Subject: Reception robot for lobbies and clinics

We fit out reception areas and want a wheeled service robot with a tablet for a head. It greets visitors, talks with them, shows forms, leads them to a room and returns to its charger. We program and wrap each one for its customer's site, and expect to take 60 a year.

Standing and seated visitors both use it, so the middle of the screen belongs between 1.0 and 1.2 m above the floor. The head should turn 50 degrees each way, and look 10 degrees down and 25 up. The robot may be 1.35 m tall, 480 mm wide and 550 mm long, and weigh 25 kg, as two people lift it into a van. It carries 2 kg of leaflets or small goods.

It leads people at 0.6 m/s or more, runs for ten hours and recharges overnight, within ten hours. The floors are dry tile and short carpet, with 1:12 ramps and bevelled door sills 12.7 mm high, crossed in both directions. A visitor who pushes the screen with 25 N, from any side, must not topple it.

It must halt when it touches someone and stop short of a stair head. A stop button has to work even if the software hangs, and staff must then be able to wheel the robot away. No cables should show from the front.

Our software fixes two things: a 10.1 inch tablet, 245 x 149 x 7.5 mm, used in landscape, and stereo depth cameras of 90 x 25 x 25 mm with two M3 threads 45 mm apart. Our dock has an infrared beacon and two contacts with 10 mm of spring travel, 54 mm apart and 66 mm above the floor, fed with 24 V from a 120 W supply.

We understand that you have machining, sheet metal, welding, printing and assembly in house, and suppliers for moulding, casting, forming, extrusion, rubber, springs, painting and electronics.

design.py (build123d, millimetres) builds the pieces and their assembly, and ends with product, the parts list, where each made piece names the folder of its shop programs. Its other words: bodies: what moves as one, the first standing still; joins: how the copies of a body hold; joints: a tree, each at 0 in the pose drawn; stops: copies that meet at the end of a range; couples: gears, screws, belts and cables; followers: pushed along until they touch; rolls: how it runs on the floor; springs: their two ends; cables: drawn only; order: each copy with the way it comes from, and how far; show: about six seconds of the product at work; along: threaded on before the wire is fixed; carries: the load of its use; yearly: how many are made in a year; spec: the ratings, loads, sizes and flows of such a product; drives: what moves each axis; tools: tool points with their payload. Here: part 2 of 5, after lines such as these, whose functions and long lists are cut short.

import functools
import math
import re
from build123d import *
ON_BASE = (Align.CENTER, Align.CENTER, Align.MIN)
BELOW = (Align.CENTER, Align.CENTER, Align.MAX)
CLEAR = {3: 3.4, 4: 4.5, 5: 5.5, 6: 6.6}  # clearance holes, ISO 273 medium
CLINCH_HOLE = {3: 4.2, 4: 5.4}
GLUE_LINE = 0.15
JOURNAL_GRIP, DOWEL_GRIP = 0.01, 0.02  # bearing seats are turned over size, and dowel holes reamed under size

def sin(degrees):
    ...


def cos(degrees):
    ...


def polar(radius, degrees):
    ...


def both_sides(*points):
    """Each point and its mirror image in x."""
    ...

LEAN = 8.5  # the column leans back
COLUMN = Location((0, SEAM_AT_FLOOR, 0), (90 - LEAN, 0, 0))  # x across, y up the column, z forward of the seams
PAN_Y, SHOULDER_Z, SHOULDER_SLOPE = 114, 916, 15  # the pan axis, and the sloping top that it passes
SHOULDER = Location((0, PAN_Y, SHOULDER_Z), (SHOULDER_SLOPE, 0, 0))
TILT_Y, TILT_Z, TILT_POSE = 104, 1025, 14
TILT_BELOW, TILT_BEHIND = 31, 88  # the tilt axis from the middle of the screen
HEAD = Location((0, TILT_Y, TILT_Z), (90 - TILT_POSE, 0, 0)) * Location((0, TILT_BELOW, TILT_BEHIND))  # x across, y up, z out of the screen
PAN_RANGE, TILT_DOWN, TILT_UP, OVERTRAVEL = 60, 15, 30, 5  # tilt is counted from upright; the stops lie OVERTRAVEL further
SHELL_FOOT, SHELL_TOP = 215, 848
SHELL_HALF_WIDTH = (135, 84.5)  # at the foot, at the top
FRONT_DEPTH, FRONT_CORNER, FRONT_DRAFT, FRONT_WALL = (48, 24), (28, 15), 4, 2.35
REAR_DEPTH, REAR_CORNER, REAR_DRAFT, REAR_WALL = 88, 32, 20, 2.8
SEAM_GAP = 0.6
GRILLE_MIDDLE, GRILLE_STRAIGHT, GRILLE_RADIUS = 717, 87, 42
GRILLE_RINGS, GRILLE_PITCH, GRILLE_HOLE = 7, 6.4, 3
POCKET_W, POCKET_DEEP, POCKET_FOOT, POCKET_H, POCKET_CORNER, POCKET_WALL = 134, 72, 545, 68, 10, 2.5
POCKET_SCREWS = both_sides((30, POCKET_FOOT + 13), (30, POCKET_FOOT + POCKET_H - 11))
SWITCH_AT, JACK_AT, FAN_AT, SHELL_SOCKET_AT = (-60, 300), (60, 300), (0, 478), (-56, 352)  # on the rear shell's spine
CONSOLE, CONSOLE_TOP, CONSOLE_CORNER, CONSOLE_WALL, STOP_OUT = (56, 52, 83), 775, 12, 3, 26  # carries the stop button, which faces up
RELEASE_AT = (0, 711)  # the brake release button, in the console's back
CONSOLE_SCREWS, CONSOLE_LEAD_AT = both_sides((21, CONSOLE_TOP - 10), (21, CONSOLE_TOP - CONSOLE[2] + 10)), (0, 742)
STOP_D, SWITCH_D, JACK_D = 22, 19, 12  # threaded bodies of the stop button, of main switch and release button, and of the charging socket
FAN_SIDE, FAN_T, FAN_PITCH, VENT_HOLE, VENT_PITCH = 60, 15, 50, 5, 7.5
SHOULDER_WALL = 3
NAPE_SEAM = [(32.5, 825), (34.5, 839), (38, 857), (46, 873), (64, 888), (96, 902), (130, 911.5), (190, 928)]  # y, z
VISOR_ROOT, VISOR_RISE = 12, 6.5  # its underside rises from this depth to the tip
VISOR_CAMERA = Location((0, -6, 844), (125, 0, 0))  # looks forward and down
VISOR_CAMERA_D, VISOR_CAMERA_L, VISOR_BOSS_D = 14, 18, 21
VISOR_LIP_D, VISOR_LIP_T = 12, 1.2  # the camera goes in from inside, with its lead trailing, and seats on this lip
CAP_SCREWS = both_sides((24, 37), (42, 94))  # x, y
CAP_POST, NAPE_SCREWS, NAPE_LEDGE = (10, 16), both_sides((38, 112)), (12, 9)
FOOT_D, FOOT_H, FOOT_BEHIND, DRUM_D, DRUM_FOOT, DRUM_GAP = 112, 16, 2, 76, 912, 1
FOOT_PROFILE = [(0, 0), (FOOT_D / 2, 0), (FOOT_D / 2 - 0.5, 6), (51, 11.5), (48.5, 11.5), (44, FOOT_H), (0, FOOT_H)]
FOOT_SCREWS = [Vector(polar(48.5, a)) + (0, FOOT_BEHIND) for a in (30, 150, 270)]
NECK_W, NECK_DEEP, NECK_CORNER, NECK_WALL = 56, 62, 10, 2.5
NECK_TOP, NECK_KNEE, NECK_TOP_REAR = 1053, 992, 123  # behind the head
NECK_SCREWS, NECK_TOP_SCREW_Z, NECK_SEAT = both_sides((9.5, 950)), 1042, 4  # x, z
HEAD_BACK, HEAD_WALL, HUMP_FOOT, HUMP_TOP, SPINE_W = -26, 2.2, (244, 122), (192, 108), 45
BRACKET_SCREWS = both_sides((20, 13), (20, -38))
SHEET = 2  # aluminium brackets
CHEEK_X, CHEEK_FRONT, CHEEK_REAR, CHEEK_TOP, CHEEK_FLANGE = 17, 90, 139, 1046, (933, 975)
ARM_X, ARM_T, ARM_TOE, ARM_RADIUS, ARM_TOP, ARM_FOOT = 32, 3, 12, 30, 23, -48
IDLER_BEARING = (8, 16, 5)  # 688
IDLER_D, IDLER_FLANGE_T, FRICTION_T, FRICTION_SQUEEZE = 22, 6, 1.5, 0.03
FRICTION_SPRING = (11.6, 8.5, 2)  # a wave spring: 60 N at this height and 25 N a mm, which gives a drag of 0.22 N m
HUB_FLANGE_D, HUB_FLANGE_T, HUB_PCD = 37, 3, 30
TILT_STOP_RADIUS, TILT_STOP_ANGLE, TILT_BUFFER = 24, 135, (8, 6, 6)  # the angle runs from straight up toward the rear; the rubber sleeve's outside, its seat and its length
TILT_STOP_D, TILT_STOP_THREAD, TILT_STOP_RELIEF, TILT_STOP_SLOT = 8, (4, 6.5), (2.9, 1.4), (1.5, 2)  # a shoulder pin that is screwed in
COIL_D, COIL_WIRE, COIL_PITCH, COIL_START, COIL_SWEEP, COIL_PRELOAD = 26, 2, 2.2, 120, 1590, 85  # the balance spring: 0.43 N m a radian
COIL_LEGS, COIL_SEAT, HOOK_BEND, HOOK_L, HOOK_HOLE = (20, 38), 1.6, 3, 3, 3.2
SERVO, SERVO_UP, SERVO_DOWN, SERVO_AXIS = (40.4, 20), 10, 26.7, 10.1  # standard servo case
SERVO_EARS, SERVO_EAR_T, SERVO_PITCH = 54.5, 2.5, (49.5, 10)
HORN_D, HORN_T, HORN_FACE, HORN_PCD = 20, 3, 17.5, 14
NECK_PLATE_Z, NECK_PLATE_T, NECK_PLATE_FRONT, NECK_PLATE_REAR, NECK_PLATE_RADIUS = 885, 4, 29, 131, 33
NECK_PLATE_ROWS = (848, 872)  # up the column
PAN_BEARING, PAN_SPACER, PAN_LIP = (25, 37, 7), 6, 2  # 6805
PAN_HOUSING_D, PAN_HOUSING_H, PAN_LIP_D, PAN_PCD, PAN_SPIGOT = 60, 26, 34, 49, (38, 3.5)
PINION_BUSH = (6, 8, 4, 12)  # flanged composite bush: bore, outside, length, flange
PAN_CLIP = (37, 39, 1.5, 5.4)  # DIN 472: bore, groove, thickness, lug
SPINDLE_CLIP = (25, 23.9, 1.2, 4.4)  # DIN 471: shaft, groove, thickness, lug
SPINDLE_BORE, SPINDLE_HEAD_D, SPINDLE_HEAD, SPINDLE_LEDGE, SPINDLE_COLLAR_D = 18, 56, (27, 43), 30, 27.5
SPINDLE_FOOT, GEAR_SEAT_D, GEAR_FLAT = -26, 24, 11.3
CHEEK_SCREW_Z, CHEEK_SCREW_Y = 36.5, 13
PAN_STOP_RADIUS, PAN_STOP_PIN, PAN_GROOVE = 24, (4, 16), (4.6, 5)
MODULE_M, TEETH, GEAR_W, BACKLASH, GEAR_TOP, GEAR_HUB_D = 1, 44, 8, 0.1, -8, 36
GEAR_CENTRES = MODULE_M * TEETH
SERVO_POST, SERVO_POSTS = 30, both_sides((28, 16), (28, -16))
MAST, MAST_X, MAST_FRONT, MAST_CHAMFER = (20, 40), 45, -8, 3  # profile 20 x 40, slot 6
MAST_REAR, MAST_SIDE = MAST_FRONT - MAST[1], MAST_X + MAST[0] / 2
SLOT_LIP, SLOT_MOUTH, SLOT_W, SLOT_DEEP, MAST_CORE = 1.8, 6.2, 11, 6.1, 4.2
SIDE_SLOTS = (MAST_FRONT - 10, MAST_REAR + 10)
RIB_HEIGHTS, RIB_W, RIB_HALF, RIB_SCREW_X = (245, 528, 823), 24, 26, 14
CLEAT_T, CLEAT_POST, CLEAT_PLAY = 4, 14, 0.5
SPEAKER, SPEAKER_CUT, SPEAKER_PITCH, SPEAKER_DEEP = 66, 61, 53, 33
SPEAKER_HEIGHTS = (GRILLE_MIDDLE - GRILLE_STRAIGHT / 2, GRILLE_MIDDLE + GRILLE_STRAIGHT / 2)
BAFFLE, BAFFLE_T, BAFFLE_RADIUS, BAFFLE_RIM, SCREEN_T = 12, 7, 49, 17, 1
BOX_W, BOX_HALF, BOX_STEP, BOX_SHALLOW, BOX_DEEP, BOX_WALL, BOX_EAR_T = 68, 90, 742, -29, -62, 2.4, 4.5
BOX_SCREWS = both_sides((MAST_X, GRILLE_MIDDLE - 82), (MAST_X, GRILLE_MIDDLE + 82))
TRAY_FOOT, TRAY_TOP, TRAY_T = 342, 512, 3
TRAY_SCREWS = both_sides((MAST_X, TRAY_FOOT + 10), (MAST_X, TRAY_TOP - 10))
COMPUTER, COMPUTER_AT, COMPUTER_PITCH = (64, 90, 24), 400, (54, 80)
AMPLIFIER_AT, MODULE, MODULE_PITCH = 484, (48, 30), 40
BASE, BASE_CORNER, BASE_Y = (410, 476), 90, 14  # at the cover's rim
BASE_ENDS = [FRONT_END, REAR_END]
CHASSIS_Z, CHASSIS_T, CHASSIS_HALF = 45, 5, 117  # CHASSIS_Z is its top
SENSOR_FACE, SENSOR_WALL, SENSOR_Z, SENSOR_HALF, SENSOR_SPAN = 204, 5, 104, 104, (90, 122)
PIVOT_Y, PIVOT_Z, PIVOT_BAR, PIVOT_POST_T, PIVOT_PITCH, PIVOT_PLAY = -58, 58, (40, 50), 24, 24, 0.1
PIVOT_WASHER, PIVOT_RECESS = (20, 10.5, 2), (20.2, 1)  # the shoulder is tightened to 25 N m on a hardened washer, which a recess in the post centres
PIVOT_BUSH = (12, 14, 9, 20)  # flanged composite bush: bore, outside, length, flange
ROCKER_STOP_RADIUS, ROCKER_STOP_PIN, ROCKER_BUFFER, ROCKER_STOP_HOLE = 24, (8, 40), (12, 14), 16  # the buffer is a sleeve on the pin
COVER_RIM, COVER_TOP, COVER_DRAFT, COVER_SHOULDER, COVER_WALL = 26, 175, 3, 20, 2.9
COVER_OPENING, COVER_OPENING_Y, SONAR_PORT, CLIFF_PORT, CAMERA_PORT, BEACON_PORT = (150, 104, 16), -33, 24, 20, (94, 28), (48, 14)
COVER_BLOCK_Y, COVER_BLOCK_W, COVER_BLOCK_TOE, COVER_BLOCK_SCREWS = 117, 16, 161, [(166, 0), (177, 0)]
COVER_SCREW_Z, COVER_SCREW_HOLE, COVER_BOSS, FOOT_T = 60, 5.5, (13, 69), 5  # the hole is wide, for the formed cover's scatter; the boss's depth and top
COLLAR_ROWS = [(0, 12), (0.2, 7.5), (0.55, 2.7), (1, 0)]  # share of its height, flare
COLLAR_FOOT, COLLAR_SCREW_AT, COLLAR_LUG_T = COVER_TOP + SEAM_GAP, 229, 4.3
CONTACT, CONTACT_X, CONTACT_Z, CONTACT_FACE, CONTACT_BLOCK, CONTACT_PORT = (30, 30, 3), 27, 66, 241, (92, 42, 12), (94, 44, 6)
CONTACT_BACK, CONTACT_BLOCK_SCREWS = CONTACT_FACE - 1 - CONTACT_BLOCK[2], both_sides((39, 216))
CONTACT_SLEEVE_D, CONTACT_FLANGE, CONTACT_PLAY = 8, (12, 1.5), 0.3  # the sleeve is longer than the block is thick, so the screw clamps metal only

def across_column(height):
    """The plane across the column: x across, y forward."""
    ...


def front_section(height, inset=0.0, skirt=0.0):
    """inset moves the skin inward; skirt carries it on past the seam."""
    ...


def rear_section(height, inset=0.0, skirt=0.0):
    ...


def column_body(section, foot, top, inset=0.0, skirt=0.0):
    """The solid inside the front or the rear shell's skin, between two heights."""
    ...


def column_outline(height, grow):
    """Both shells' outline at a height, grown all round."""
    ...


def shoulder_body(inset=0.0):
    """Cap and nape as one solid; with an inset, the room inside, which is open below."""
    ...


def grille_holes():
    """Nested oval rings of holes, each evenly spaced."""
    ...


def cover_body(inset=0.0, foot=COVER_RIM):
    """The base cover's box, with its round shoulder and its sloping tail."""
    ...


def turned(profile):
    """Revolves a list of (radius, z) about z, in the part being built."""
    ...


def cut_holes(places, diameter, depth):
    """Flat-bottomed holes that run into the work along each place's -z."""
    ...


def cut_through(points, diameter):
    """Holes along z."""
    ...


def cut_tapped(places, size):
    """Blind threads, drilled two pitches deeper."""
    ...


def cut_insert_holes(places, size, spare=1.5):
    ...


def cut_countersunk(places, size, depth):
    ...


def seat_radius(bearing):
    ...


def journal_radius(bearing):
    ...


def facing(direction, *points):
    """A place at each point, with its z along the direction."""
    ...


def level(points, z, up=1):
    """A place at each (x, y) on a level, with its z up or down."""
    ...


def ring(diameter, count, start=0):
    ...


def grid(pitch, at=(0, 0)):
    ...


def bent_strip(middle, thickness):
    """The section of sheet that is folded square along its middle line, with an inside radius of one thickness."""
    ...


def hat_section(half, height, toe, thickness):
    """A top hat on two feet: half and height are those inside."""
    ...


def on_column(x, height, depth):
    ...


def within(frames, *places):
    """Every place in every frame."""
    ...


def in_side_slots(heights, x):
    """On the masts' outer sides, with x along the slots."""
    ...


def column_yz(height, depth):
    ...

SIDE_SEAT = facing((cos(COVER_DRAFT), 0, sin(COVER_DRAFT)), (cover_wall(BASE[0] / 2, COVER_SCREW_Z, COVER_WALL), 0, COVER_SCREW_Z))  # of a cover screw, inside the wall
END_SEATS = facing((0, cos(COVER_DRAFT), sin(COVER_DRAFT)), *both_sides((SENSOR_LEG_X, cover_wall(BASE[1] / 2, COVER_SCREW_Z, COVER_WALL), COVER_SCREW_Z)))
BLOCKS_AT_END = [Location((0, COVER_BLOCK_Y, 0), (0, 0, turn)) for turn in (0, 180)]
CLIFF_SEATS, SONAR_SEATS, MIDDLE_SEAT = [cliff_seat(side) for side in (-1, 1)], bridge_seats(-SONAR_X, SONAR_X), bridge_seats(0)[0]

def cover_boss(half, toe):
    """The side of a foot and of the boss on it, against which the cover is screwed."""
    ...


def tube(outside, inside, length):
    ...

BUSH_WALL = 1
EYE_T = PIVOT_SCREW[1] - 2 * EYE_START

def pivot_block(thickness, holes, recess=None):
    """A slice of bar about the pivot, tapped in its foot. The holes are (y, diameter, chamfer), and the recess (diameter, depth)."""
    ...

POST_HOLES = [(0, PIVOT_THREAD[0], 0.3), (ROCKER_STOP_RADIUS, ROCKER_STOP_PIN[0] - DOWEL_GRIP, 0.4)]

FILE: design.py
EYE_HOLES = [(0, PIVOT_BUSH[1], 0.8), (ROCKER_STOP_RADIUS, ROCKER_STOP_HOLE, 0.4)]


def make_pivot_post():
    """Takes the pivot screw's thread and washer, and the stop pin."""
    return pivot_block(PIVOT_POST_T, POST_HOLES, PIVOT_RECESS)


def make_pivot_eye():
    """Takes two bushes; the sides of its wide hole meet the buffer at the ends of the rocker's swing."""
    return pivot_block(EYE_T, EYE_HOLES)


# ======== Base cover


def cover_holes(frame):
    """Diameter and places, on the outer skin or beyond it, of one half's round holes."""
    outside = lambda places, reach: [at * Location((0, 0, reach)) for at in within(frame, places)]
    return [(COVER_SCREW_HOLE, outside(END_SEATS + within(BLOCKS_AT_END, SIDE_SEAT), COVER_WALL)), (SONAR_PORT, outside(SONAR_SEATS, 32)), (CLIFF_PORT, outside(CLIFF_SEATS, 32))]


def base_cover(end):
    """The front (-1) or rear (1) half; each slides out level from under the collar."""
    frame = BASE_ENDS[end > 0]
    with BuildPart() as cover:
        add(cover_body())
        add(cover_body(COVER_WALL, COVER_RIM - 1), mode=Mode.SUBTRACT)
        with BuildSketch(Plane.XY.offset(COVER_TOP)):
            with Locations((0, COVER_OPENING_Y)):
                RectangleRounded(*COVER_OPENING)
        extrude(amount=-10, mode=Mode.SUBTRACT)
        for diameter, places in cover_holes(frame):
            cut_holes(places, diameter, min(diameter, CLIFF_PORT) * 1.2)
        with BuildSketch(Plane(frame * MIDDLE_SEAT)):
            SlotOverall(*(BEACON_PORT if end > 0 else CAMERA_PORT))
            if end > 0:
                with Locations((0, SENSOR_Z - CONTACT_Z)):
                    RectangleRounded(*CONTACT_PORT)
        extrude(amount=BASE[1] / 2 - SENSOR_FACE, mode=Mode.SUBTRACT)
        split(bisect_by=Plane((0, end * SEAM_GAP / 2, 0), z_dir=(0, end, 0)))
    return cover.part


def make_front_base_cover():
    return base_cover(-1)


def make_rear_base_cover():
    return base_cover(1)


def make_cover_block():
    """Stands on an outrigger; the cover's side slides over its chamfers, and is screwed to it from outside."""
    with BuildPart() as block:
        with BuildSketch(Plane.XZ):
            Polygon(*cover_boss(BASE[0] / 2, COVER_BLOCK_TOE), align=None)
        extrude(amount=COVER_BLOCK_W / 2, both=True)
        chamfer(block.faces().sort_by(Axis.X)[-1].edges().sort_by(SortBy.LENGTH)[-2:], 1.5)
        cut_through(COVER_BLOCK_SCREWS, CLEAR[4])
        cut_insert_holes(SIDE_SEAT, 4, 3)
    return block.part


CONTACT_SEATS = [Location((x, CONTACT_FACE - CONTACT[2], CONTACT_Z), (-90, 0, 0)) for x in (-CONTACT_X, CONTACT_X)]


def make_contact_block():
    """Stands on the chassis and looks through the rear cover; it insulates the two charging contacts, which lie in its recesses."""
    wide, high, deep = CONTACT_BLOCK
    with BuildPart() as block:
        with BuildSketch(Plane.XZ.offset(-CONTACT_BACK)):
            with Locations((0, CONTACT_Z)):
                RectangleRounded(wide, high, CONTACT_PORT[2] - 1)
        extrude(amount=-deep)
        chamfer(block.edges().group_by(Axis.Y)[-1], 1)
        with Locations((0, CONTACT_BACK + 1, CHASSIS_Z)):
            Box(wide, 20, FOOT_T, align=(Align.CENTER, Align.MAX, Align.MIN))
        with BuildSketch(*[Plane(at) for at in CONTACT_SEATS]):
            RectangleRounded(CONTACT[0] + 0.6, CONTACT[1] + 0.6, 3.3)
        extrude(amount=CONTACT[2], mode=Mode.SUBTRACT)
        cut_holes(CONTACT_SEATS, CONTACT_SLEEVE_D + 0.4, deep)
        cut_through(CONTACT_BLOCK_SCREWS, CLEAR[4])
    return block.part


def make_charging_contact():
    with BuildPart() as contact:
        with BuildSketch():
            RectangleRounded(*CONTACT[:2], 3)
        extrude(amount=CONTACT[2])
        cut_countersunk(level([(0, 0)], CONTACT[2]), 4, CONTACT[2])
    return contact.part


CONTACT_SLEEVE_L = CONTACT_FACE - CONTACT[2] - CONTACT_BACK + CONTACT_PLAY + CONTACT_FLANGE[1]
CONTACT_SLEEVE_OUTSIDE = [(CONTACT_FLANGE[0] / 2, 0), (CONTACT_FLANGE[0] / 2, CONTACT_FLANGE[1]), (CONTACT_SLEEVE_D / 2, CONTACT_FLANGE[1]),
                          (CONTACT_SLEEVE_D / 2, CONTACT_SLEEVE_L - 0.3), (CONTACT_SLEEVE_D / 2 - 0.3, CONTACT_SLEEVE_L)]


def make_contact_sleeve():
    """Carries the current and the screw's force from the contact to the terminal; its flange keeps the contact in the block."""
    with BuildPart() as sleeve:
        turned([(0, 0), *CONTACT_SLEEVE_OUTSIDE, (0, CONTACT_SLEEVE_L)])
        cut_through([(0, 0)], CLEAR[4])
    return sleeve.part


def collar_body(inset=0.0):
    """Flares from the column's outline down to the cover's level top."""
    foot, top = COLLAR_FOOT / cos(LEAN), SHELL_FOOT - SEAM_GAP
    wires = []
    for share, flare in COLLAR_ROWS:
        height, lean = foot + (top - foot) * share, LEAN * share
        plane = Plane(on_column(0, height, 0), x_dir=(1, 0, 0), z_dir=(0, -sin(lean), -cos(lean)))
        wires.append(plane * column_outline(height, flare - inset * (1 + share)))
    return Solid.make_loft(wires)


def make_foot_collar():
    """Hangs on the masts by two lugs, clear of the base covers."""
    wall, lip, top = 3, 7, SHELL_FOOT - SEAM_GAP
    sleeve = lambda grow, foot, head: COLUMN * Solid.make_loft([across_column(s) * column_outline(s, grow) for s in (foot, head)], ruled=True)
    beside_masts = lambda wide: within(COLUMN, [Location((side * (MAST_SIDE + 0.2 + wide / 2), top - wall, MAST_MIDDLE), (-90, 0, 0)) for side in (-1, 1)])
    with BuildPart() as collar:
        add(collar_body())
        add(collar_body(wall).split(Plane.XY.offset(COLLAR_FOOT + wall)).split(Plane(COLUMN * Location((0, top - wall, 0), (90, 0, 0)))), mode=Mode.SUBTRACT)
        add(sleeve(-REAR_WALL - 1.2, top - 1, top + lip))  # a lip behind the shells' edges
        add(sleeve(-REAR_WALL - 3.7, top - wall - 1, top + lip + 1), mode=Mode.SUBTRACT)
        with BuildSketch(Plane.XY.offset(COLLAR_FOOT)):
            with Locations((0, COVER_OPENING_Y)):
                RectangleRounded(*COVER_OPENING)
        extrude(amount=wall + 1, mode=Mode.SUBTRACT)
        with BuildPart():
            with Locations(*beside_masts(COLLAR_LUG_T)):
                Box(COLLAR_LUG_T, MAST[1] - 4, COLLAR_SCREW_AT + 7 - top + wall, align=ON_BASE)
            with Locations(*beside_masts(80)):
                Box(80, MAST[1] - 4, 2 * wall, align=ON_BASE)
            add(sleeve(-REAR_WALL - 2, top - wall - 1, COLLAR_SCREW_AT + 8), mode=Mode.INTERSECT)
        cut_holes(in_side_slots([COLLAR_SCREW_AT], MAST_SIDE + 2 * COLLAR_LUG_T), CLEAR[5], 2 * COLLAR_LUG_T)
    return collar.part


# ======== Column


def mast_profile():
    """Aluminium profile 20 x 40, slot 6: the outline and its hollows, x across and y deep."""
    w, h = MAST[0] / 2, MAST[1] / 2
    half = [(SLOT_MOUTH / 2, 0), (SLOT_MOUTH / 2, SLOT_LIP), (SLOT_W / 2, SLOT_LIP), (SLOT_W / 2, SLOT_LIP + 1.7), (2.9, SLOT_DEEP)]
    slot = [(-u, v) for u, v in half] + half[::-1]
    side = [(-w + 0.8, -h), *[(u, v - h) for u, v in slot], (w - 0.8, -h), (w, -h + 0.8), *[(w - v, y + u) for y in (-w, w) for u, v in slot], (w, h - 0.8)]
    cores = [[(x, y + middle) for x, y in ring(MAST_CORE, 16)] for middle in (-w, w)]
    void = [(8.2, -2.4), (8.2, 2.4), (6.6, 2.4), (2.8, 6.1), (-2.8, 6.1), (-6.6, 2.4), (-8.2, 2.4)]
    return side + [(-x, -y) for x, y in side], cores + [void + [(-x, -y) for x, y in void[1:-1]]]


MAST_MIDDLE = MAST_FRONT - MAST[1] / 2
MAST_FOOT, MAST_TOP = ((z - MAST_MIDDLE * sin(LEAN)) / cos(LEAN) for z in (CHASSIS_Z, NECK_PLATE_Z - NECK_PLATE_T))  # up the column, on the mast's axis


def make_mast():
    """z runs up the mast and y rearward; its ends are mitred, to stand on the chassis and to seat the neck plate, which its chamfers lead on."""
    outline, hollows = mast_profile()
    with BuildPart() as mast:
        with BuildSketch(Plane.XY.offset(MAST_FOOT - 10)):
            add(Face(Wire.make_polygon(outline), [Wire.make_polygon(hollow) for hollow in hollows]))
        extrude(amount=MAST_TOP - MAST_FOOT + 20, dir=(0, 0, 1))
        with BuildSketch(Plane((0, 0, MAST_TOP), x_dir=(1, 0, 0), z_dir=(0, -cos(LEAN), -sin(LEAN)))):
            right = [(MAST[0], -MAST_TOP), (MAST[0], -MAST[0] / 2 - MAST_CHAMFER), (MAST[0] / 2 - MAST_CHAMFER, 0)]
            Polygon(*right, *[(-x, y) for x, y in right[::-1]], align=None)
        extrude(amount=MAST_TOP, both=True, mode=Mode.INTERSECT)
        split(bisect_by=Plane((0, 0, MAST_FOOT), z_dir=(0, -sin(LEAN), cos(LEAN))))
        cut_holes(facing((0, 1, 0), *[(0, MAST[1] / 2, s) for s in RIB_HEIGHTS]), CLEAR[4], MAST[1])
    return mast.part


RIB_H = MAST_REAR + REAR_DEPTH - REAR_WALL  # from the masts to the rear shell


def make_shell_rib():
    with BuildPart() as rib:
        with BuildSketch(Plane.XZ):
            add(hat_section(RIB_HALF, RIB_H - SHEET, MAST_SIDE, SHEET))
        extrude(amount=RIB_W / 2, both=True)
        cut_through(both_sides((MAST_X, 0)), CLEAR[4])
        cut_through(both_sides((RIB_SCREW_X, 0)), CLINCH_HOLE[4])
    return rib.part


def shell_cleat(height):
    """An arch that is bonded inside the front shell. Its posts stand on the masts, and its webs back the rear shell's edges."""
    inside = lambda section, inset, skirt: column_body(section, height - RIB_W, height + RIB_W, inset, skirt)
    with BuildPart() as cleat:
        with Locations((0, height, 0)):
            Box(2 * SHELL_HALF_WIDTH[0], RIB_W, 80, align=ON_BASE)
        add(inside(front_section, FRONT_WALL + CLEAT_T, 20), mode=Mode.SUBTRACT)
        with Locations(*level(both_sides((MAST_X, height)), MAST_FRONT)):
            Box(CLEAT_POST, RIB_W, 80, align=ON_BASE)
        with Locations(*level(both_sides((MAST_X + 50, height)), MAST_FRONT)):
            Box(100, CLEAT_T, 80, align=ON_BASE)
        add(inside(front_section, FRONT_WALL + GLUE_LINE, 0) + inside(rear_section, REAR_WALL + CLEAT_PLAY, 0.5), mode=Mode.INTERSECT)
        cut_insert_holes(level(both_sides((MAST_X, height)), MAST_FRONT, -1), 4, 4)
    return cleat.part


def make_lower_cleat():
    return shell_cleat(RIB_HEIGHTS[0])


def make_middle_cleat():
    return shell_cleat(RIB_HEIGHTS[1])


def make_upper_cleat():
    return shell_cleat(RIB_HEIGHTS[2])


def make_front_shell():
    with BuildPart() as shell:
        add(column_body(front_section, SHELL_FOOT, SHELL_TOP))
        add(column_body(front_section, SHELL_FOOT - 1, SHELL_TOP + 1, FRONT_WALL, 1), mode=Mode.SUBTRACT)
        with BuildSketch():
            with Locations(*[Location(p, 90) for p in grille_holes()]):
                Circle(GRILLE_HOLE / 2)
        extrude(amount=FRONT_DEPTH[0], mode=Mode.SUBTRACT)
    return shell.part


def rear_shell_holes():
    """Diameter and places of everything that is cut in the spine."""
    vents = [(FAN_AT[0] + x, FAN_AT[1] + y) for k in range(4) for x, y in ring(2 * k * VENT_PITCH, max(6 * k, 1))]
    screws = both_sides(*[(RIB_SCREW_X, s) for s in RIB_HEIGHTS]) + POCKET_SCREWS + CONSOLE_SCREWS + grid((FAN_PITCH, FAN_PITCH), FAN_AT)
    return [(VENT_HOLE, screws + vents), (JACK_D + 0.2, [JACK_AT]), (SWITCH_D + 0.2, [SWITCH_AT]), (18, [CONSOLE_LEAD_AT])]


def make_rear_shell():
    with BuildPart() as shell:
        add(column_body(rear_section, SHELL_FOOT, SHELL_TOP))
        add(column_body(rear_section, SHELL_FOOT - 1, SHELL_TOP + 1, REAR_WALL, 1), mode=Mode.SUBTRACT)
        split(bisect_by=Plane.XY.offset(-SEAM_GAP), keep=Keep.BOTTOM)
        for diameter, points in rear_shell_holes():
            cut_through(points, diameter)
    return shell.part


def make_rear_pocket():
    """An open bin for leaflets or small goods, in the column's frame."""
    with BuildPart() as pocket:
        for inset, mode in ((0, Mode.ADD), (POCKET_WALL, Mode.SUBTRACT)):
            with BuildPart(mode=mode) as box:
                with BuildSketch(across_column(POCKET_FOOT + POCKET_H)):
                    with Locations((0, -REAR_DEPTH - POCKET_DEEP / 2)):
                        RectangleRounded(POCKET_W - 2 * inset, POCKET_DEEP - 2 * inset, POCKET_CORNER - inset)
                extrude(amount=POCKET_H - inset)
                fillet(box.edges().group_by(Axis.Y)[0], 4 - inset)
        with Locations(*level(POCKET_SCREWS, -REAR_DEPTH)):
            Cylinder(5.5, 9.5, align=BELOW)
        cut_insert_holes(level(POCKET_SCREWS, -REAR_DEPTH), 4)
    return pocket.part


STOP_SEAT = Location((0, CONSOLE_TOP, -REAR_DEPTH - STOP_OUT), (-90, 0, 0))  # in the column's frame
RELEASE_SEAT = Location((*RELEASE_AT, -REAR_DEPTH - CONSOLE[1]), (180, 0, 0))


def make_stop_console():
    """Holds the stop button so that it is pushed down the column, and can neither shove nor tip the robot. It is open toward the shell.
    To wheel the robot away, staff grip it and hold the release button down with the thumb."""
    wide, deep, high = CONSOLE
    with BuildPart() as console:
        for inset, mode in ((0, Mode.ADD), (CONSOLE_WALL, Mode.SUBTRACT)):
            with BuildSketch(across_column(CONSOLE_TOP - inset)) as outline:
                with Locations((0, -REAR_DEPTH)):
                    Rectangle(wide - 2 * inset, deep - inset, align=(Align.CENTER, Align.MAX))
                fillet(outline.vertices().group_by(Axis.Y)[0], CONSOLE_CORNER - inset)
            extrude(amount=high - 2 * inset, mode=mode)
        fillet([e for end in (0, -1) for e in console.edges().group_by(Axis.Y)[end] if e.center().Z < -REAR_DEPTH - 1], 2)
        with Locations(*level(CONSOLE_SCREWS, -REAR_DEPTH)):
            Cylinder(5, 9.5, align=BELOW)
        cut_insert_holes(level(CONSOLE_SCREWS, -REAR_DEPTH), 4)
        cut_holes([STOP_SEAT], STOP_D + 0.4, CONSOLE_WALL)
        cut_holes([RELEASE_SEAT], SWITCH_D + 0.4, CONSOLE_WALL)
    return console.part


def speaker_screws():
    return [p for s in SPEAKER_HEIGHTS for p in grid((SPEAKER_PITCH, SPEAKER_PITCH), (0, s))]


BOX_LEAD_AT = (20, GRILLE_MIDDLE - BOX_HALF, -40)


def make_speaker_box():
    """A closed box between the masts."""
    with BuildPart() as box:
        with BuildSketch(Plane.XY.offset(BAFFLE - BAFFLE_T)):
            with Locations((0, GRILLE_MIDDLE)):
                SlotCenterToCenter(GRILLE_STRAIGHT, 2 * BAFFLE_RADIUS, rotation=90)
        extrude(amount=BAFFLE_RIM - BAFFLE + BAFFLE_T)
        with BuildSketch(Plane.XY.offset(BAFFLE)):
            with Locations((0, GRILLE_MIDDLE)):
                SlotCenterToCenter(GRILLE_STRAIGHT, 2 * BAFFLE_RADIUS - 8, rotation=90)
        extrude(amount=BAFFLE_RIM, mode=Mode.SUBTRACT)
        with BuildSketch(Plane.XY.offset(MAST_FRONT)):
            with Locations(*[(0, s) for _, s in BOX_SCREWS[::2]]):
                SlotCenterToCenter(2 * MAST_X, 16)
        extrude(amount=BOX_EAR_T)
        for inset, mode in ((0, Mode.ADD), (BOX_WALL, Mode.SUBTRACT)):
            foot, top, front = GRILLE_MIDDLE - BOX_HALF + inset, GRILLE_MIDDLE + BOX_HALF - inset, BAFFLE - BAFFLE_T + BOX_WALL - inset
            with BuildSketch(Plane.YZ) as side:
                Polygon((foot, front), (foot, BOX_DEEP + inset), (BOX_STEP - inset, BOX_DEEP + inset), (BOX_STEP + 10 - inset, BOX_SHALLOW + inset),
                        (top, BOX_SHALLOW + inset), (top, front), align=None)
            extrude(amount=BOX_W / 2 - inset, both=True, mode=mode)
        cut_holes(level([(0, s) for s in SPEAKER_HEIGHTS], BAFFLE), SPEAKER_CUT, BAFFLE_T + 1)
        cut_insert_holes(level(speaker_screws(), BAFFLE), 3, 3)
        cut_holes(level(BOX_SCREWS, MAST_FRONT + BOX_EAR_T), CLEAR[5], BOX_EAR_T)
        cut_holes(facing((0, -1, 0), BOX_LEAD_AT), 7, 2 * BOX_WALL)
    return box.part


def make_speaker_screen():
    """Open-cell foam behind the grille."""
    with BuildPart() as screen:
        with BuildSketch():
            SlotCenterToCenter(GRILLE_STRAIGHT, 2 * BAFFLE_RADIUS, rotation=90)
        extrude(amount=SCREEN_T)
    return screen.part


def tray_standoffs():
    return grid(COMPUTER_PITCH, (0, COMPUTER_AT)) + both_sides((MODULE_PITCH / 2, AMPLIFIER_AT))


def make_computer_tray():
    with BuildPart() as tray:
        with BuildSketch():
            with Locations((0, (TRAY_FOOT + TRAY_TOP) / 2)):
                RectangleRounded(2 * MAST_SIDE, TRAY_TOP - TRAY_FOOT, 6)
            with Locations((0, COMPUTER_AT)):
                RectangleRounded(36, 56, 8, mode=Mode.SUBTRACT)  # air reaches the computer's underside
        extrude(amount=TRAY_T)
        cut_through(TRAY_SCREWS, CLEAR[5])
        cut_through(tray_standoffs(), CLINCH_HOLE[3])
    return tray.part


# ======== Pan joint

PAN_SERVO_Y = PAN_Y - GEAR_CENTRES
NECK_PLATE_UNDER, NECK_PLATE_HALF = NECK_PLATE_Z - NECK_PLATE_T, MAST_SIDE + 0.1
NECK_PLATE_BORES, NECK_PLATE_LEAD = [(PAN_Y, PAN_SPIGOT[0]), (PAN_SERVO_Y, PINION_BUSH[1])], 0.4
SERVO_MIDDLE = SERVO_AXIS - SERVO[0] / 2
SERVO_HOLES = grid(SERVO_PITCH, (SERVO_MIDDLE, 0))


def make_neck_plate():
    """A saddle that seats on both masts. Its two bores, for the housing's spigot and the servo gear's bush, set the gears' centres."""
    t, middle, foot = NECK_PLATE_T, NECK_PLATE_Z - NECK_PLATE_T / 2, NECK_PLATE_ROWS[0] - 10
    front, rear = (round(on_column(0, MAST_TOP, d).Y) for d in (MAST_FRONT, MAST_REAR))
    half = NECK_PLATE_HALF
    with BuildPart() as plate:
        with BuildSketch(Plane.XZ):
            add(bent_strip([(-half - t / 2, 800), (-half - t / 2, middle), (half + t / 2, middle), (half + t / 2, 800)], t))
        extrude(amount=-PAN_Y)
        with BuildSketch(Plane.YZ) as flange:
            knee = NECK_PLATE_Z - 24
            Polygon(column_yz(foot, MAST_FRONT), column_yz(foot, MAST_REAR), (rear, knee), (rear, NECK_PLATE_Z + 1), (front, NECK_PLATE_Z + 1), (front, knee), align=None)
            fillet(flange.vertices().sort_by(Axis.Y)[:2], 6)
        extrude(amount=2 * half, both=True, mode=Mode.INTERSECT)
        with BuildSketch(Plane.XY.offset(NECK_PLATE_UNDER)) as top:
            right = [(31, NECK_PLATE_FRONT), (42, front), (49, rear), (47, NECK_PLATE_REAR)]
            Polygon(*right, *[(-x, y) for x, y in right[::-1]], align=None)
            fillet([v for v in top.vertices() if v.Y in (NECK_PLATE_FRONT, NECK_PLATE_REAR)], 8)
            with Locations((0, PAN_Y)):
                Circle(NECK_PLATE_RADIUS)
        extrude(amount=t)
        for y, diameter in NECK_PLATE_BORES:
            with Locations((0, y, NECK_PLATE_Z)):
                CounterSinkHole(diameter / 2, diameter / 2 + NECK_PLATE_LEAD, t, counter_sink_angle=90)
        cut_through(CAP_SCREWS + NAPE_SCREWS + [(x, y + PAN_Y) for x, y in ring(PAN_PCD, 4, 45)] + [(x, y + PAN_SERVO_Y) for x, y in SERVO_POSTS], CLEAR[4])
        cut_holes(facing((1, 0, 0), *[on_column(half + t, s, d) for s in NECK_PLATE_ROWS for d in SIDE_SLOTS]), CLEAR[5], 2 * (half + t))
    return plate.part

def make_servo_plate():
    """In the servo's frame: its case lies along x."""
    (wide, long), ear = (max(abs(v) for v in column) for column in zip(*SERVO_POSTS)), SERVO_MIDDLE - SERVO_EARS / 2
    with BuildPart() as plate:
        with BuildSketch() as outline:
            Rectangle(2 * long + 12, 2 * wide + 12)
            Rectangle(2 - ear, SERVO[1] + 8, align=(Align.MAX, Align.CENTER))
            fillet(outline.vertices(), 4)
            with Locations((SERVO_MIDDLE, 0)):
                RectangleRounded(SERVO[0] + 0.5, SERVO[1] + 0.5, 0.8, mode=Mode.SUBTRACT)
        extrude(amount=SHEET)
        cut_through([(y, x) for x, y in SERVO_POSTS], CLEAR[5])  # wide, so that the gear's journal places the servo
        cut_through(SERVO_HOLES, CLEAR[3])
    return plate.part


PAN_UPPER_BEARING = PAN_LIP + PAN_BEARING[2] + PAN_SPACER
PAN_STACK_TOP = PAN_UPPER_BEARING + PAN_BEARING[2]
PAN_SPIGOT_OUTSIDE = [(PAN_SPIGOT[0] / 2 - 0.42, -PAN_SPIGOT[1]), (PAN_SPIGOT[0] / 2 - 0.02, 0.4 - PAN_SPIGOT[1]), (PAN_SPIGOT[0] / 2 - 0.02, 0)]
PAN_HOUSING_OUTSIDE = [(PAN_HOUSING_D / 2 - 0.5, 0), (PAN_HOUSING_D / 2, 0.5), (PAN_HOUSING_D / 2, PAN_HOUSING_H - 0.5), (PAN_HOUSING_D / 2 - 0.5, PAN_HOUSING_H)]
PAN_HOUSING_BORE = [(PAN_BEARING[1] / 2 + 0.5, PAN_HOUSING_H), (seat_radius(PAN_BEARING), PAN_HOUSING_H - 0.5), (seat_radius(PAN_BEARING), PAN_LIP),
                    (PAN_LIP_D / 2, PAN_LIP), (PAN_LIP_D / 2, -PAN_SPIGOT[1])]
PAN_GROOVE_HALF = PAN_RANGE + OVERTRAVEL - math.degrees((PAN_GROOVE[0] - PAN_STOP_PIN[0]) / 2 / PAN_STOP_RADIUS)


def pan_stop_groove():
    with BuildSketch() as groove:
        SlotArc(Edge.make_circle(PAN_STOP_RADIUS, start_angle=90 - PAN_GROOVE_HALF, end_angle=90 + PAN_GROOVE_HALF), PAN_GROOVE[0])
    return groove.sketch


def make_pan_housing():
    with BuildPart() as housing:
        turned(PAN_SPIGOT_OUTSIDE + PAN_HOUSING_OUTSIDE + PAN_HOUSING_BORE)
        cut_holes(level([(0, 0)], PAN_STACK_TOP, -1), PAN_CLIP[1], PAN_CLIP[2] + 0.1)
        with BuildSketch(Plane.XY.offset(PAN_HOUSING_H)):
            add(pan_stop_groove())
        extrude(amount=-PAN_GROOVE[1], mode=Mode.SUBTRACT)
        cut_tapped(level(ring(PAN_PCD, 4, 45), 0, -1), 4)
    return housing.part


def make_pan_spacer():
    return tube(PAN_BEARING[0] + 3.5, PAN_BEARING[0] + 0.2, PAN_SPACER)


SPINDLE_OUTSIDE = [(GEAR_SEAT_D / 2 - 0.52, SPINDLE_FOOT), (GEAR_SEAT_D / 2 - 0.02, SPINDLE_FOOT + 0.5), (GEAR_SEAT_D / 2 - 0.02, GEAR_TOP), (PAN_BEARING[0] / 2 - 0.1, GEAR_TOP),
                   (journal_radius(PAN_BEARING), GEAR_TOP + 1), (journal_radius(PAN_BEARING), PAN_STACK_TOP), (SPINDLE_COLLAR_D / 2, PAN_STACK_TOP), (SPINDLE_COLLAR_D / 2, SPINDLE_HEAD[0]),
                   (SPINDLE_HEAD_D / 2, SPINDLE_HEAD[0]), (SPINDLE_HEAD_D / 2, SPINDLE_HEAD[1] - 0.5), (SPINDLE_HEAD_D / 2 - 0.5, SPINDLE_HEAD[1])]
GEAR_SCREW_Z, GEAR_FLAT_W, SPINDLE_MOUTH = (SPINDLE_FOOT + GEAR_TOP - GEAR_W) / 2, 6, 1.2


def cheek_screws(x):
    return [place for side in (-1, 1) for place in facing((side, 0, 0), *[(side * x, y, CHEEK_SCREW_Z) for y in (-CHEEK_SCREW_Y, CHEEK_SCREW_Y)])]


def make_pan_spindle():
    """Hollow, for the cables; the yoke's cheeks are screwed to the two flats of its head."""
    bore, top = SPINDLE_BORE / 2, SPINDLE_HEAD[1]
    with BuildPart() as spindle:
        turned([(bore, SPINDLE_FOOT + SPINDLE_MOUTH), (bore + SPINDLE_MOUTH, SPINDLE_FOOT), *SPINDLE_OUTSIDE, (bore + SPINDLE_MOUTH, top), (bore, top - SPINDLE_MOUTH)])
        with Locations((0, 0, PAN_LIP - SPINDLE_CLIP[2] - 0.1)):
            add(tube(PAN_LIP_D, SPINDLE_CLIP[1], SPINDLE_CLIP[2] + 0.1), mode=Mode.SUBTRACT)
        with Locations(*both_sides((CHEEK_X + 10, 0, SPINDLE_LEDGE))):
            Box(20, SPINDLE_HEAD_D, 20, align=ON_BASE, mode=Mode.SUBTRACT)
        with Locations((GEAR_FLAT + 5, 0, GEAR_SCREW_Z)):
            Box(10, GEAR_SEAT_D, GEAR_FLAT_W, mode=Mode.SUBTRACT)
        cut_tapped(cheek_screws(CHEEK_X), 4)
        cut_through([(0, PAN_STOP_RADIUS)], PAN_STOP_PIN[0] - DOWEL_GRIP)
    return spindle.part


def gear_outline():
    """Involute teeth at 20 degrees; one points along +x."""
    pitch = MODULE_M * TEETH / 2
    base, root, tip = pitch * cos(20), pitch - 1.25 * MODULE_M, pitch + MODULE_M
    involute = lambda r: math.degrees(math.tan(math.acos(base / r)) - math.acos(base / r))
    half = lambda r: 90 / TEETH - math.degrees(BACKLASH / 2 / pitch) + involute(pitch) - involute(r)
    edges = []
    for k in range(TEETH):
        a = 360 * k / TEETH
        rising, falling = ([polar(r, a + side * half(r)) for r in (root, pitch - 0.2, tip)] for side in (-1, 1))
        edges += [Edge.make_three_point_arc(*rising), Edge.make_three_point_arc(rising[-1], polar(tip, a), falling[-1]), Edge.make_three_point_arc(*falling[::-1]),
                  Edge.make_three_point_arc(falling[0], polar(root, a + 180 / TEETH), polar(root, a + 360 / TEETH - half(root)))]
    return Face(Wire(edges))


GEAR_HUB_L = GEAR_TOP - GEAR_W - SPINDLE_FOOT


def make_spindle_gear():
    with BuildPart() as gear:
        extrude(gear_outline(), amount=GEAR_W, dir=(0, 0, 1))
        Cylinder(GEAR_HUB_D / 2, GEAR_HUB_L, align=BELOW)
        cut_through([(0, 0)], GEAR_SEAT_D)
        cut_holes(facing((1, 0, 0), (GEAR_HUB_D / 2, 0, -GEAR_HUB_L / 2)), 4, GEAR_HUB_D / 2)
    return gear.part


HORN_RECESS = 1
PINION_FACE = GEAR_W + HORN_RECESS
PINION_TIP = PINION_FACE - GEAR_TOP + BUSH_WALL
PINION_JOURNAL = [(PINION_BUSH[0] / 2 - 0.015, PINION_FACE), (PINION_BUSH[0] / 2 - 0.015, PINION_TIP - 0.5), (PINION_BUSH[0] / 2 - 0.515, PINION_TIP)]


def make_servo_gear():
    """Its recess centres it on the servo's horn, and its journal runs in the neck plate's bush."""
    with BuildPart() as gear:
        extrude(gear_outline(), amount=PINION_FACE, dir=(0, 0, 1))
        turned([(0, PINION_FACE), *PINION_JOURNAL, (0, PINION_TIP)])
        cut_holes(level([(0, 0)], 0, -1), HORN_D + 0.1, HORN_RECESS)
        cut_through(ring(HORN_PCD, 4), CLEAR[3])
    return gear.part


# ======== Tilt joint

TILT_SERVO = Plane((ARM_X - HORN_FACE, TILT_Y, TILT_Z), x_dir=(0, 0, 1), z_dir=(1, 0, 0)).location
IDLER = Plane((-CHEEK_X - SHEET, TILT_Y, TILT_Z), x_dir=(0, 0, 1), z_dir=(-1, 0, 0)).location  # z runs out from the left cheek
IDLER_ARM = ARM_X + ARM_T - CHEEK_X - SHEET  # the left arm's outer face, along the idler
IDLER_NOSE = IDLER_FLANGE_T + FRICTION_T - FRICTION_SQUEEZE
IDLER_SEAT, IDLER_LIP_D = IDLER_FLANGE_T + 2.5, 13.5
TILT_STOP_AT = polar(TILT_STOP_RADIUS, TILT_STOP_ANGLE)  # up, rearward
COIL_ENDS = (COIL_START, COIL_START - COIL_SWEEP)
COIL_HOOKS = [Vector(polar(COIL_D / 2, a)) + Vector(polar(leg, a + way)) for a, leg, way in zip(COIL_ENDS, COIL_LEGS, (90, -90))]


def yoke_cheek(side):
    """The right cheek carries the tilt servo, the left one the idler pin and the balance spring. The stop pin slides through the left one, and screws into a nut in the right one."""
    foot, middle, rear = NECK_PLATE_Z + SPINDLE_LEDGE, side * (CHEEK_X + SHEET / 2), CHEEK_REAR - SHEET / 2
    edge = CHEEK_REAR - 4 * SHEET
    with BuildPart() as cheek:
        with BuildSketch(Plane.XY.offset(CHEEK_FLANGE[0])):
            add(bent_strip([(middle, PAN_Y), (middle, rear), (side * 3.5, rear)], SHEET))
        extrude(amount=CHEEK_FLANGE[1] - CHEEK_FLANGE[0], dir=(0, 0, 1))
        with BuildSketch(Plane.YZ.offset(middle)) as outline:
            Polygon((CHEEK_FRONT, foot), (edge + 1, foot), (edge + 1, NECK_KNEE), (2 * TILT_Y - CHEEK_FRONT + 2, CHEEK_TOP), (CHEEK_FRONT, CHEEK_TOP), align=None)
            fillet(outline.vertices().group_by(Axis.Y)[-1], 8)
            if side > 0:
                with Locations((TILT_Y, TILT_Z + SERVO_MIDDLE)):
                    RectangleRounded(SERVO[1] + 0.5, SERVO[0] + 0.5, 0.8, mode=Mode.SUBTRACT)
                with Locations(*[(TILT_Y + y, TILT_Z + x) for x, y in SERVO_HOLES]):
                    Circle(CLEAR[3] / 2, mode=Mode.SUBTRACT)
            else:
                with Locations((TILT_Y, TILT_Z)):
                    Circle(CLEAR[5] / 2, mode=Mode.SUBTRACT)
                with Locations((TILT_Y + COIL_HOOKS[0].Y, TILT_Z + COIL_HOOKS[0].X)):
                    Circle(HOOK_HOLE / 2, mode=Mode.SUBTRACT)
            with Locations((TILT_Y + TILT_STOP_AT[1], TILT_Z + TILT_STOP_AT[0])):
                Circle((CLINCH_HOLE[TILT_STOP_THREAD[0]] if side > 0 else TILT_STOP_D + 0.4) / 2, mode=Mode.SUBTRACT)
            with Locations(*[(PAN_Y + y, NECK_PLATE_Z + CHEEK_SCREW_Z) for y in (-CHEEK_SCREW_Y, CHEEK_SCREW_Y)]):
                Circle(CLEAR[4] / 2, mode=Mode.SUBTRACT)
        extrude(amount=SHEET / 2, both=True)
        cut_holes(facing((0, 1, 0), *[(x, CHEEK_REAR, z) for x, z in NECK_SCREWS]), CLEAR[3], SHEET)
    return cheek.part


def make_servo_cheek():
    return yoke_cheek(1)


def make_idler_cheek():
    return yoke_cheek(-1)


IDLER_L = IDLER_SEAT + IDLER_BEARING[2] + FRICTION_SPRING[2]  # the friction screw seats on its end, and the wave spring presses the hub onto the cork
IDLER_OUTSIDE = [(IDLER_D / 2, 0), (IDLER_D / 2, IDLER_FLANGE_T), (IDLER_BEARING[0] / 2 - 0.01, IDLER_FLANGE_T), (IDLER_BEARING[0] / 2 - 0.01, IDLER_L - 0.4), (IDLER_BEARING[0] / 2 - 0.41, IDLER_L)]


def make_idler_pin():
    with BuildPart() as pin:
        turned([(0, 0), *IDLER_OUTSIDE, (0, IDLER_L)])
        cut_through([(0, 0)], 5)
    return pin.part


TILT_STOP_SPAN = 2 * CHEEK_X + SHEET  # from the pin's shoulder to the left cheek's outer face
TILT_STOP_L = TILT_STOP_SPAN + IDLER_ARM + 1
TILT_BUFFER_AT = TILT_STOP_L - TILT_BUFFER[2] - 0.5
TILT_STOP_TAIL = [(TILT_STOP_THREAD[0] / 2 - 0.5, -TILT_STOP_THREAD[1]), (TILT_STOP_THREAD[0] / 2, 0.5 - TILT_STOP_THREAD[1]), (TILT_STOP_THREAD[0] / 2, 0),
                  (TILT_STOP_D / 2 - 0.3, 0), (TILT_STOP_D / 2, 0.3)]
TILT_STOP_NOSE = [(TILT_STOP_D / 2, TILT_BUFFER_AT), (TILT_BUFFER[1] / 2, TILT_BUFFER_AT), (TILT_BUFFER[1] / 2, TILT_STOP_L - 0.5), (TILT_BUFFER[1] / 2 - 0.5, TILT_STOP_L)]


def make_tilt_stop_pin():
    """Its shoulder seats on z = 0; its slotted nose carries the rubber sleeve."""
    with BuildPart() as pin:
        turned([(0, -TILT_STOP_THREAD[1]), *TILT_STOP_TAIL, *TILT_STOP_NOSE, (0, TILT_STOP_L)])
        with Locations((0, 0, -TILT_STOP_RELIEF[1])):
            add(tube(TILT_STOP_D, *TILT_STOP_RELIEF), mode=Mode.SUBTRACT)
        with Locations((0, 0, TILT_STOP_L)):
            Box(TILT_STOP_D, *TILT_STOP_SLOT, align=BELOW, mode=Mode.SUBTRACT)
    return pin.part


def make_friction_washer():
    return tube(IDLER_D, IDLER_LIP_D, FRICTION_T)


def make_balance_spring():
    """Carries the head's weight, and winds tighter as the head bows. One hook lies in the cheek, the other in the arm."""
    heights, body = (COIL_SEAT, COIL_SEAT + COIL_PITCH * COIL_SWEEP / 360), COIL_WIRE + 0.1
    with BuildPart() as spring:
        with Locations((0, 0, COIL_SEAT - body / 2)):
            add(tube(COIL_D + body, COIL_D - body, heights[1] - heights[0] + body))
        for angle, z, hook, way in zip(COIL_ENDS, heights, COIL_HOOKS, (-1, 1)):
            with BuildLine() as leg:
                FilletPolyline(hook + (0, 0, z + way * (HOOK_BEND + HOOK_L)), hook + (0, 0, z), (*polar(COIL_D / 2, angle), z), radius=HOOK_BEND)
            with BuildSketch(Plane(hook + (0, 0, z + way * (HOOK_BEND + HOOK_L)))):
                Circle(COIL_WIRE / 2)
            sweep(path=leg.line)
    return spring.part


IDLER_HUB_OUTSIDE = [(IDLER_D / 2 - 0.45, IDLER_NOSE), (IDLER_D / 2 - 0.05, IDLER_NOSE + 0.4), (IDLER_D / 2 - 0.05, IDLER_ARM), (HUB_FLANGE_D / 2, IDLER_ARM), (HUB_FLANGE_D / 2, IDLER_ARM + HUB_FLANGE_T)]
IDLER_HUB_BORE = [(IDLER_LIP_D / 2, IDLER_NOSE), (IDLER_LIP_D / 2, IDLER_SEAT), (seat_radius(IDLER_BEARING), IDLER_SEAT),
                  (seat_radius(IDLER_BEARING), IDLER_SEAT + IDLER_BEARING[2]), (IDLER_BEARING[1] / 2 + 0.3, IDLER_SEAT + IDLER_BEARING[2] + 0.6), (IDLER_BEARING[1] / 2 + 0.3, IDLER_ARM + HUB_FLANGE_T)]


def make_idler_hub():
    with BuildPart() as hub:
        turned(IDLER_HUB_OUTSIDE + IDLER_HUB_BORE[::-1])
        cut_through(ring(HUB_PCD, 3), CLEAR[3])
    return hub.part


def in_head(place):
    return HEAD.inverse() * place


def horn_screws():
    return [TILT_SERVO * at for at in level(ring(HORN_PCD, 4), HORN_FACE + ARM_T)]


def tilt_arm(side):
    """In the head's frame: a foot on the head's back, and an arm beside the neck."""
    middle, foot, axis, knee = ARM_X + ARM_T / 2, HEAD_BACK - ARM_T / 2, Vector(-TILT_BELOW, -TILT_BEHIND), HEAD_BACK - 12
    with BuildPart() as arm:
        with BuildSketch(Plane.XZ):
            add(bent_strip([(side * ARM_TOE, foot), (side * middle, foot), (side * middle, -2 * TILT_BEHIND)], ARM_T))
        extrude(amount=100, both=True)
        with BuildSketch(Plane.YZ):
            with BuildLine():
                Polyline((ARM_FOOT, knee), (ARM_FOOT, 0), (ARM_TOP, 0), (ARM_TOP, knee))
                upper, lower = (axis + Vector(polar(ARM_RADIUS, a)) for a in (-25, 165))
                Line((ARM_TOP, knee), upper)
                ThreePointArc(upper, axis - Vector(0, ARM_RADIUS), lower)
                Line(lower, (ARM_FOOT, knee))
            make_face()
        extrude(amount=2 * middle, both=True, mode=Mode.INTERSECT)
        cut_through(BRACKET_SCREWS, CLINCH_HOLE[4])
    return arm.part


def make_servo_arm():
    with BuildPart() as arm:
        add(tilt_arm(1))
        cut_holes([in_head(at) for at in horn_screws()], CLEAR[3], ARM_T)
        cut_holes([in_head(TILT_SERVO * Location((0, 0, HORN_FACE + ARM_T)))], 6, ARM_T)
    return arm.part


def make_idler_arm():
    """The ends of the gap in its rim are the tilt stops, and the notch in its lower edge takes the balance spring's hook."""
    axis, upright = Vector(-TILT_BELOW, -TILT_BEHIND), 360 - TILT_STOP_ANGLE
    spare = OVERTRAVEL + math.degrees(math.asin(TILT_BUFFER[0] / 2 / TILT_STOP_RADIUS))
    hook = in_head(IDLER * Location(COIL_HOOKS[1])).position
    with BuildPart() as arm:
        add(tilt_arm(-1))
        with BuildSketch(Plane.YZ.offset(-ARM_X)):
            Polygon(axis, *[axis + Vector(polar(2 * ARM_RADIUS, a)) for a in (upright - TILT_DOWN - spare, upright + TILT_UP + spare)], align=None)
            with Locations(axis):
                Circle(TILT_STOP_RADIUS - TILT_BUFFER[0] / 2 - 1, mode=Mode.SUBTRACT)
            with Locations((hook.Y - 5, hook.Z)):
                SlotCenterToCenter(10, HOOK_HOLE)
        extrude(amount=ARM_T, both=True, mode=Mode.SUBTRACT)
        cut_holes([in_head(IDLER * Location((0, 0, IDLER_ARM)))], IDLER_D, ARM_T)
        cut_holes([in_head(IDLER * at) for at in level(ring(HUB_PCD, 3), IDLER_ARM)], 3, ARM_T)
    return arm.part


# ======== Shoulder and neck covers


def behind_nape_seam(shift=0.0):
    with BuildPart() as behind:
        with BuildSketch(Plane.YZ):
            with BuildLine():
                seam = Spline(*[(y + shift, z - shift) for y, z in NAPE_SEAM])
                Polyline(seam @ 1, ((seam @ 1).X, 800), ((seam @ 0).X, 800), seam @ 0)
            make_face()
        extrude(amount=100, both=True)
    return behind.part


VISOR_CAMERA_SEAT = VISOR_CAMERA * Location((0, 0, -VISOR_LIP_T))


def make_shoulder_cap():
    core, seat = shoulder_body(SHOULDER_WALL / 2), SHELL_TOP + SEAM_GAP
    with BuildPart() as cap:
        add(shoulder_body())
        add(shoulder_body(SHOULDER_WALL), mode=Mode.SUBTRACT)
        add(behind_nape_seam(), mode=Mode.SUBTRACT)
        with BuildPart(mode=Mode.PRIVATE) as inside:
            with Locations(*level(CAP_SCREWS[:2], NECK_PLATE_Z)):
                Cylinder(5.5, 40, align=ON_BASE)
            with Locations(*level(CAP_SCREWS[2:], NECK_PLATE_Z)):
                Box(*CAP_POST, 40, align=ON_BASE)
            with Locations(COLUMN * Location((0, seat + 0.4, 6))):  # the visor's underside
                Box(200, 6.5, 80, align=(Align.CENTER, Align.MIN, Align.MIN))
            add(COLUMN * column_body(front_section, SHELL_TOP - 5, SHELL_TOP + 10, FRONT_WALL), mode=Mode.SUBTRACT)
            add(core, mode=Mode.INTERSECT)
        add(inside.part)
        with BuildPart(mode=Mode.SUBTRACT):
            with Locations(COLUMN * Location((0, seat, VISOR_ROOT), (-VISOR_RISE, 0, 0))):
                Box(200, 20, 80, align=(Align.CENTER, Align.MAX, Align.MIN))
            add(COLUMN * column_body(front_section, SHELL_TOP - 30, SHELL_TOP + 20, -0.2), mode=Mode.SUBTRACT)
        with BuildPart(mode=Mode.PRIVATE) as boss:
            with Locations(VISOR_CAMERA):
                Cylinder(VISOR_BOSS_D / 2, VISOR_CAMERA_L + 2, align=BELOW)
            add(COLUMN * column_body(front_section, SHELL_TOP - 30, seat, -0.5), mode=Mode.SUBTRACT)
        add(boss.part)
        cut_holes([VISOR_CAMERA * Location((0, 0, 9))], VISOR_CAMERA_D + 0.3, 9)
        cut_holes([VISOR_CAMERA], VISOR_LIP_D, VISOR_LIP_T)
        cut_holes([VISOR_CAMERA_SEAT], VISOR_CAMERA_D + 0.3, 2 * VISOR_CAMERA_L)
        cut_holes(level([(0, PAN_Y)], SHOULDER_Z + 30), DRUM_D + 4 * DRUM_GAP, 70)
        cut_holes([SHOULDER * at for at in level(FOOT_SCREWS, 1)], CLEAR[3], 6)
        cut_insert_holes(level(CAP_SCREWS, NECK_PLATE_Z, -1), 4, 1)
    return cap.part


def make_nape_cover():
    """Slides on from behind; its two ledges lie on the neck plate."""
    with BuildPart() as nape:
        add(shoulder_body())
        with BuildPart(mode=Mode.SUBTRACT):
            add(shoulder_body(SHOULDER_WALL))
            with Locations(*level([(x, y - NAPE_LEDGE[0] / 2) for x, y in NAPE_SCREWS], NECK_PLATE_Z)):
                Box(NAPE_LEDGE[0], 80, NAPE_LEDGE[1], align=(Align.CENTER, Align.MIN, Align.MIN), mode=Mode.SUBTRACT)
        cut_insert_holes(level(NAPE_SCREWS, NECK_PLATE_Z, -1), 4, 1)
        add(behind_nape_seam(0.3), mode=Mode.INTERSECT)
    return nape.part


def make_neck_foot():
    """A fixed collar on the sloping shoulder; its bore is upright."""
    with BuildPart() as foot:
        with BuildSketch(Plane((0, FOOT_BEHIND, 0), x_dir=(0, 1, 0), z_dir=(1, 0, 0))) as half:
            Polygon(*FOOT_PROFILE, align=None)
            fillet(half.vertices().group_by(Axis.Y)[1], 5)
            fillet(half.vertices().sort_by_distance(FOOT_PROFILE[3])[0], 2)
        revolve(axis=Axis((0, FOOT_BEHIND, 0), (0, 0, 1)))
        Cylinder(DRUM_D / 2 + DRUM_GAP, 80, rotation=(-SHOULDER_SLOPE, 0, 0), mode=Mode.SUBTRACT)
        cut_insert_holes(level(FOOT_SCREWS, 0, -1), 3)
    return foot.part


def neck_body(inset=0.0):
    """An upright block with a round head, on a drum whose top is flush with the neck foot."""
    front, rear, foot = PAN_Y - NECK_DEEP / 2 + inset, PAN_Y + NECK_DEEP / 2 - inset, DRUM_FOOT - inset
    with BuildPart() as neck:
        with BuildSketch(Plane.XY.offset(foot)):
            with Locations((0, PAN_Y)):
                RectangleRounded(NECK_W - 2 * inset, NECK_DEEP - 2 * inset, NECK_CORNER - inset)
        extrude(amount=NECK_TOP - foot)
        with BuildSketch(Plane.YZ) as side:
            Polygon((front - 1, foot), (rear + 1, foot), (rear + 1, NECK_KNEE), (NECK_TOP_REAR - inset, NECK_TOP - inset), (front - 1, NECK_TOP - inset), align=None)
            fillet(side.vertices().group_by(Axis.Y)[-1], 15 - inset)
        extrude(amount=NECK_W, both=True, mode=Mode.INTERSECT)
        with BuildPart() as drum:
            with Locations((0, PAN_Y, foot)):
                Cylinder(DRUM_D / 2 - inset, 50, align=ON_BASE)
            split(bisect_by=Plane(SHOULDER).offset(FOOT_H - inset), keep=Keep.BOTTOM)
    return neck.part


def neck_cover(side):
    """The front (-1) or rear (1) half; two screws from behind clamp both to the cheeks' flanges, and a third joins their tops."""
    flange = CHEEK_REAR - SHEET
    lower = lambda y: facing((0, 1, 0), *[(x, y, z) for x, z in NECK_SCREWS])
    upper = lambda y: facing((0, 1, 0), (0, y, NECK_TOP_SCREW_Z))
    with BuildPart() as cover:
        add(neck_body())
        add(neck_body(NECK_WALL), mode=Mode.SUBTRACT)
        split(bisect_by=Plane((0, TILT_Y + 0.15 * side, 0), z_dir=(0, side, 0)))
        with BuildPart() as bosses:
            with Locations(*(lower(CHEEK_REAR) if side > 0 else lower(flange)), *upper(TILT_Y)):
                Cylinder(4.2, NECK_DEEP, align=ON_BASE if side > 0 else BELOW)
            add(neck_body(NECK_WALL / 2), mode=Mode.INTERSECT)
        if side > 0:
            cut_holes(lower(CHEEK_REAR + NECK_SEAT + 20) + upper(TILT_Y + NECK_SEAT + 2 + 20), 6.2, 20)
            cut_holes(upper(PAN_Y + 30), 6.2, 20)
            cut_holes(lower(CHEEK_REAR + NECK_SEAT) + upper(TILT_Y + NECK_SEAT + 2), CLEAR[3], NECK_SEAT + 2)
        else:
            cut_insert_holes(lower(flange) + upper(TILT_Y), 3, 3)
            with BuildSketch(Plane.XZ.offset(-CHEEK_FRONT)):  # the head's cable leaves here
                with Locations((0, TILT_Z - 2)):
                    SlotOverall(34, 16, rotation=90)
            extrude(amount=10, mode=Mode.SUBTRACT)
        cut_holes([TILT_SERVO * Location((0, 0, HORN_FACE))], HORN_D + 3, 10)
        with BuildSketch(Plane(IDLER).offset(IDLER_ARM)):  # the balance spring goes in here, and the stop pin stands out
            Circle(COIL_D / 2 + COIL_WIRE + 1)
            with Locations(Location(COIL_HOOKS[0] - Vector(polar(COIL_LEGS[0] / 2, COIL_START + 90)), COIL_START + 90)):
                SlotCenterToCenter(COIL_LEGS[0], 3 * COIL_WIRE)
            with Locations((TILT_STOP_AT[0], TILT_STOP_AT[1] / 2)):
                SlotCenterToCenter(TILT_STOP_AT[1], TILT_STOP_D + 2, rotation=90)
        extrude(amount=-12, mode=Mode.SUBTRACT)
    return cover.part


def make_neck_front():
    return neck_cover(-1)


def make_neck_back():
    return neck_cover(1)
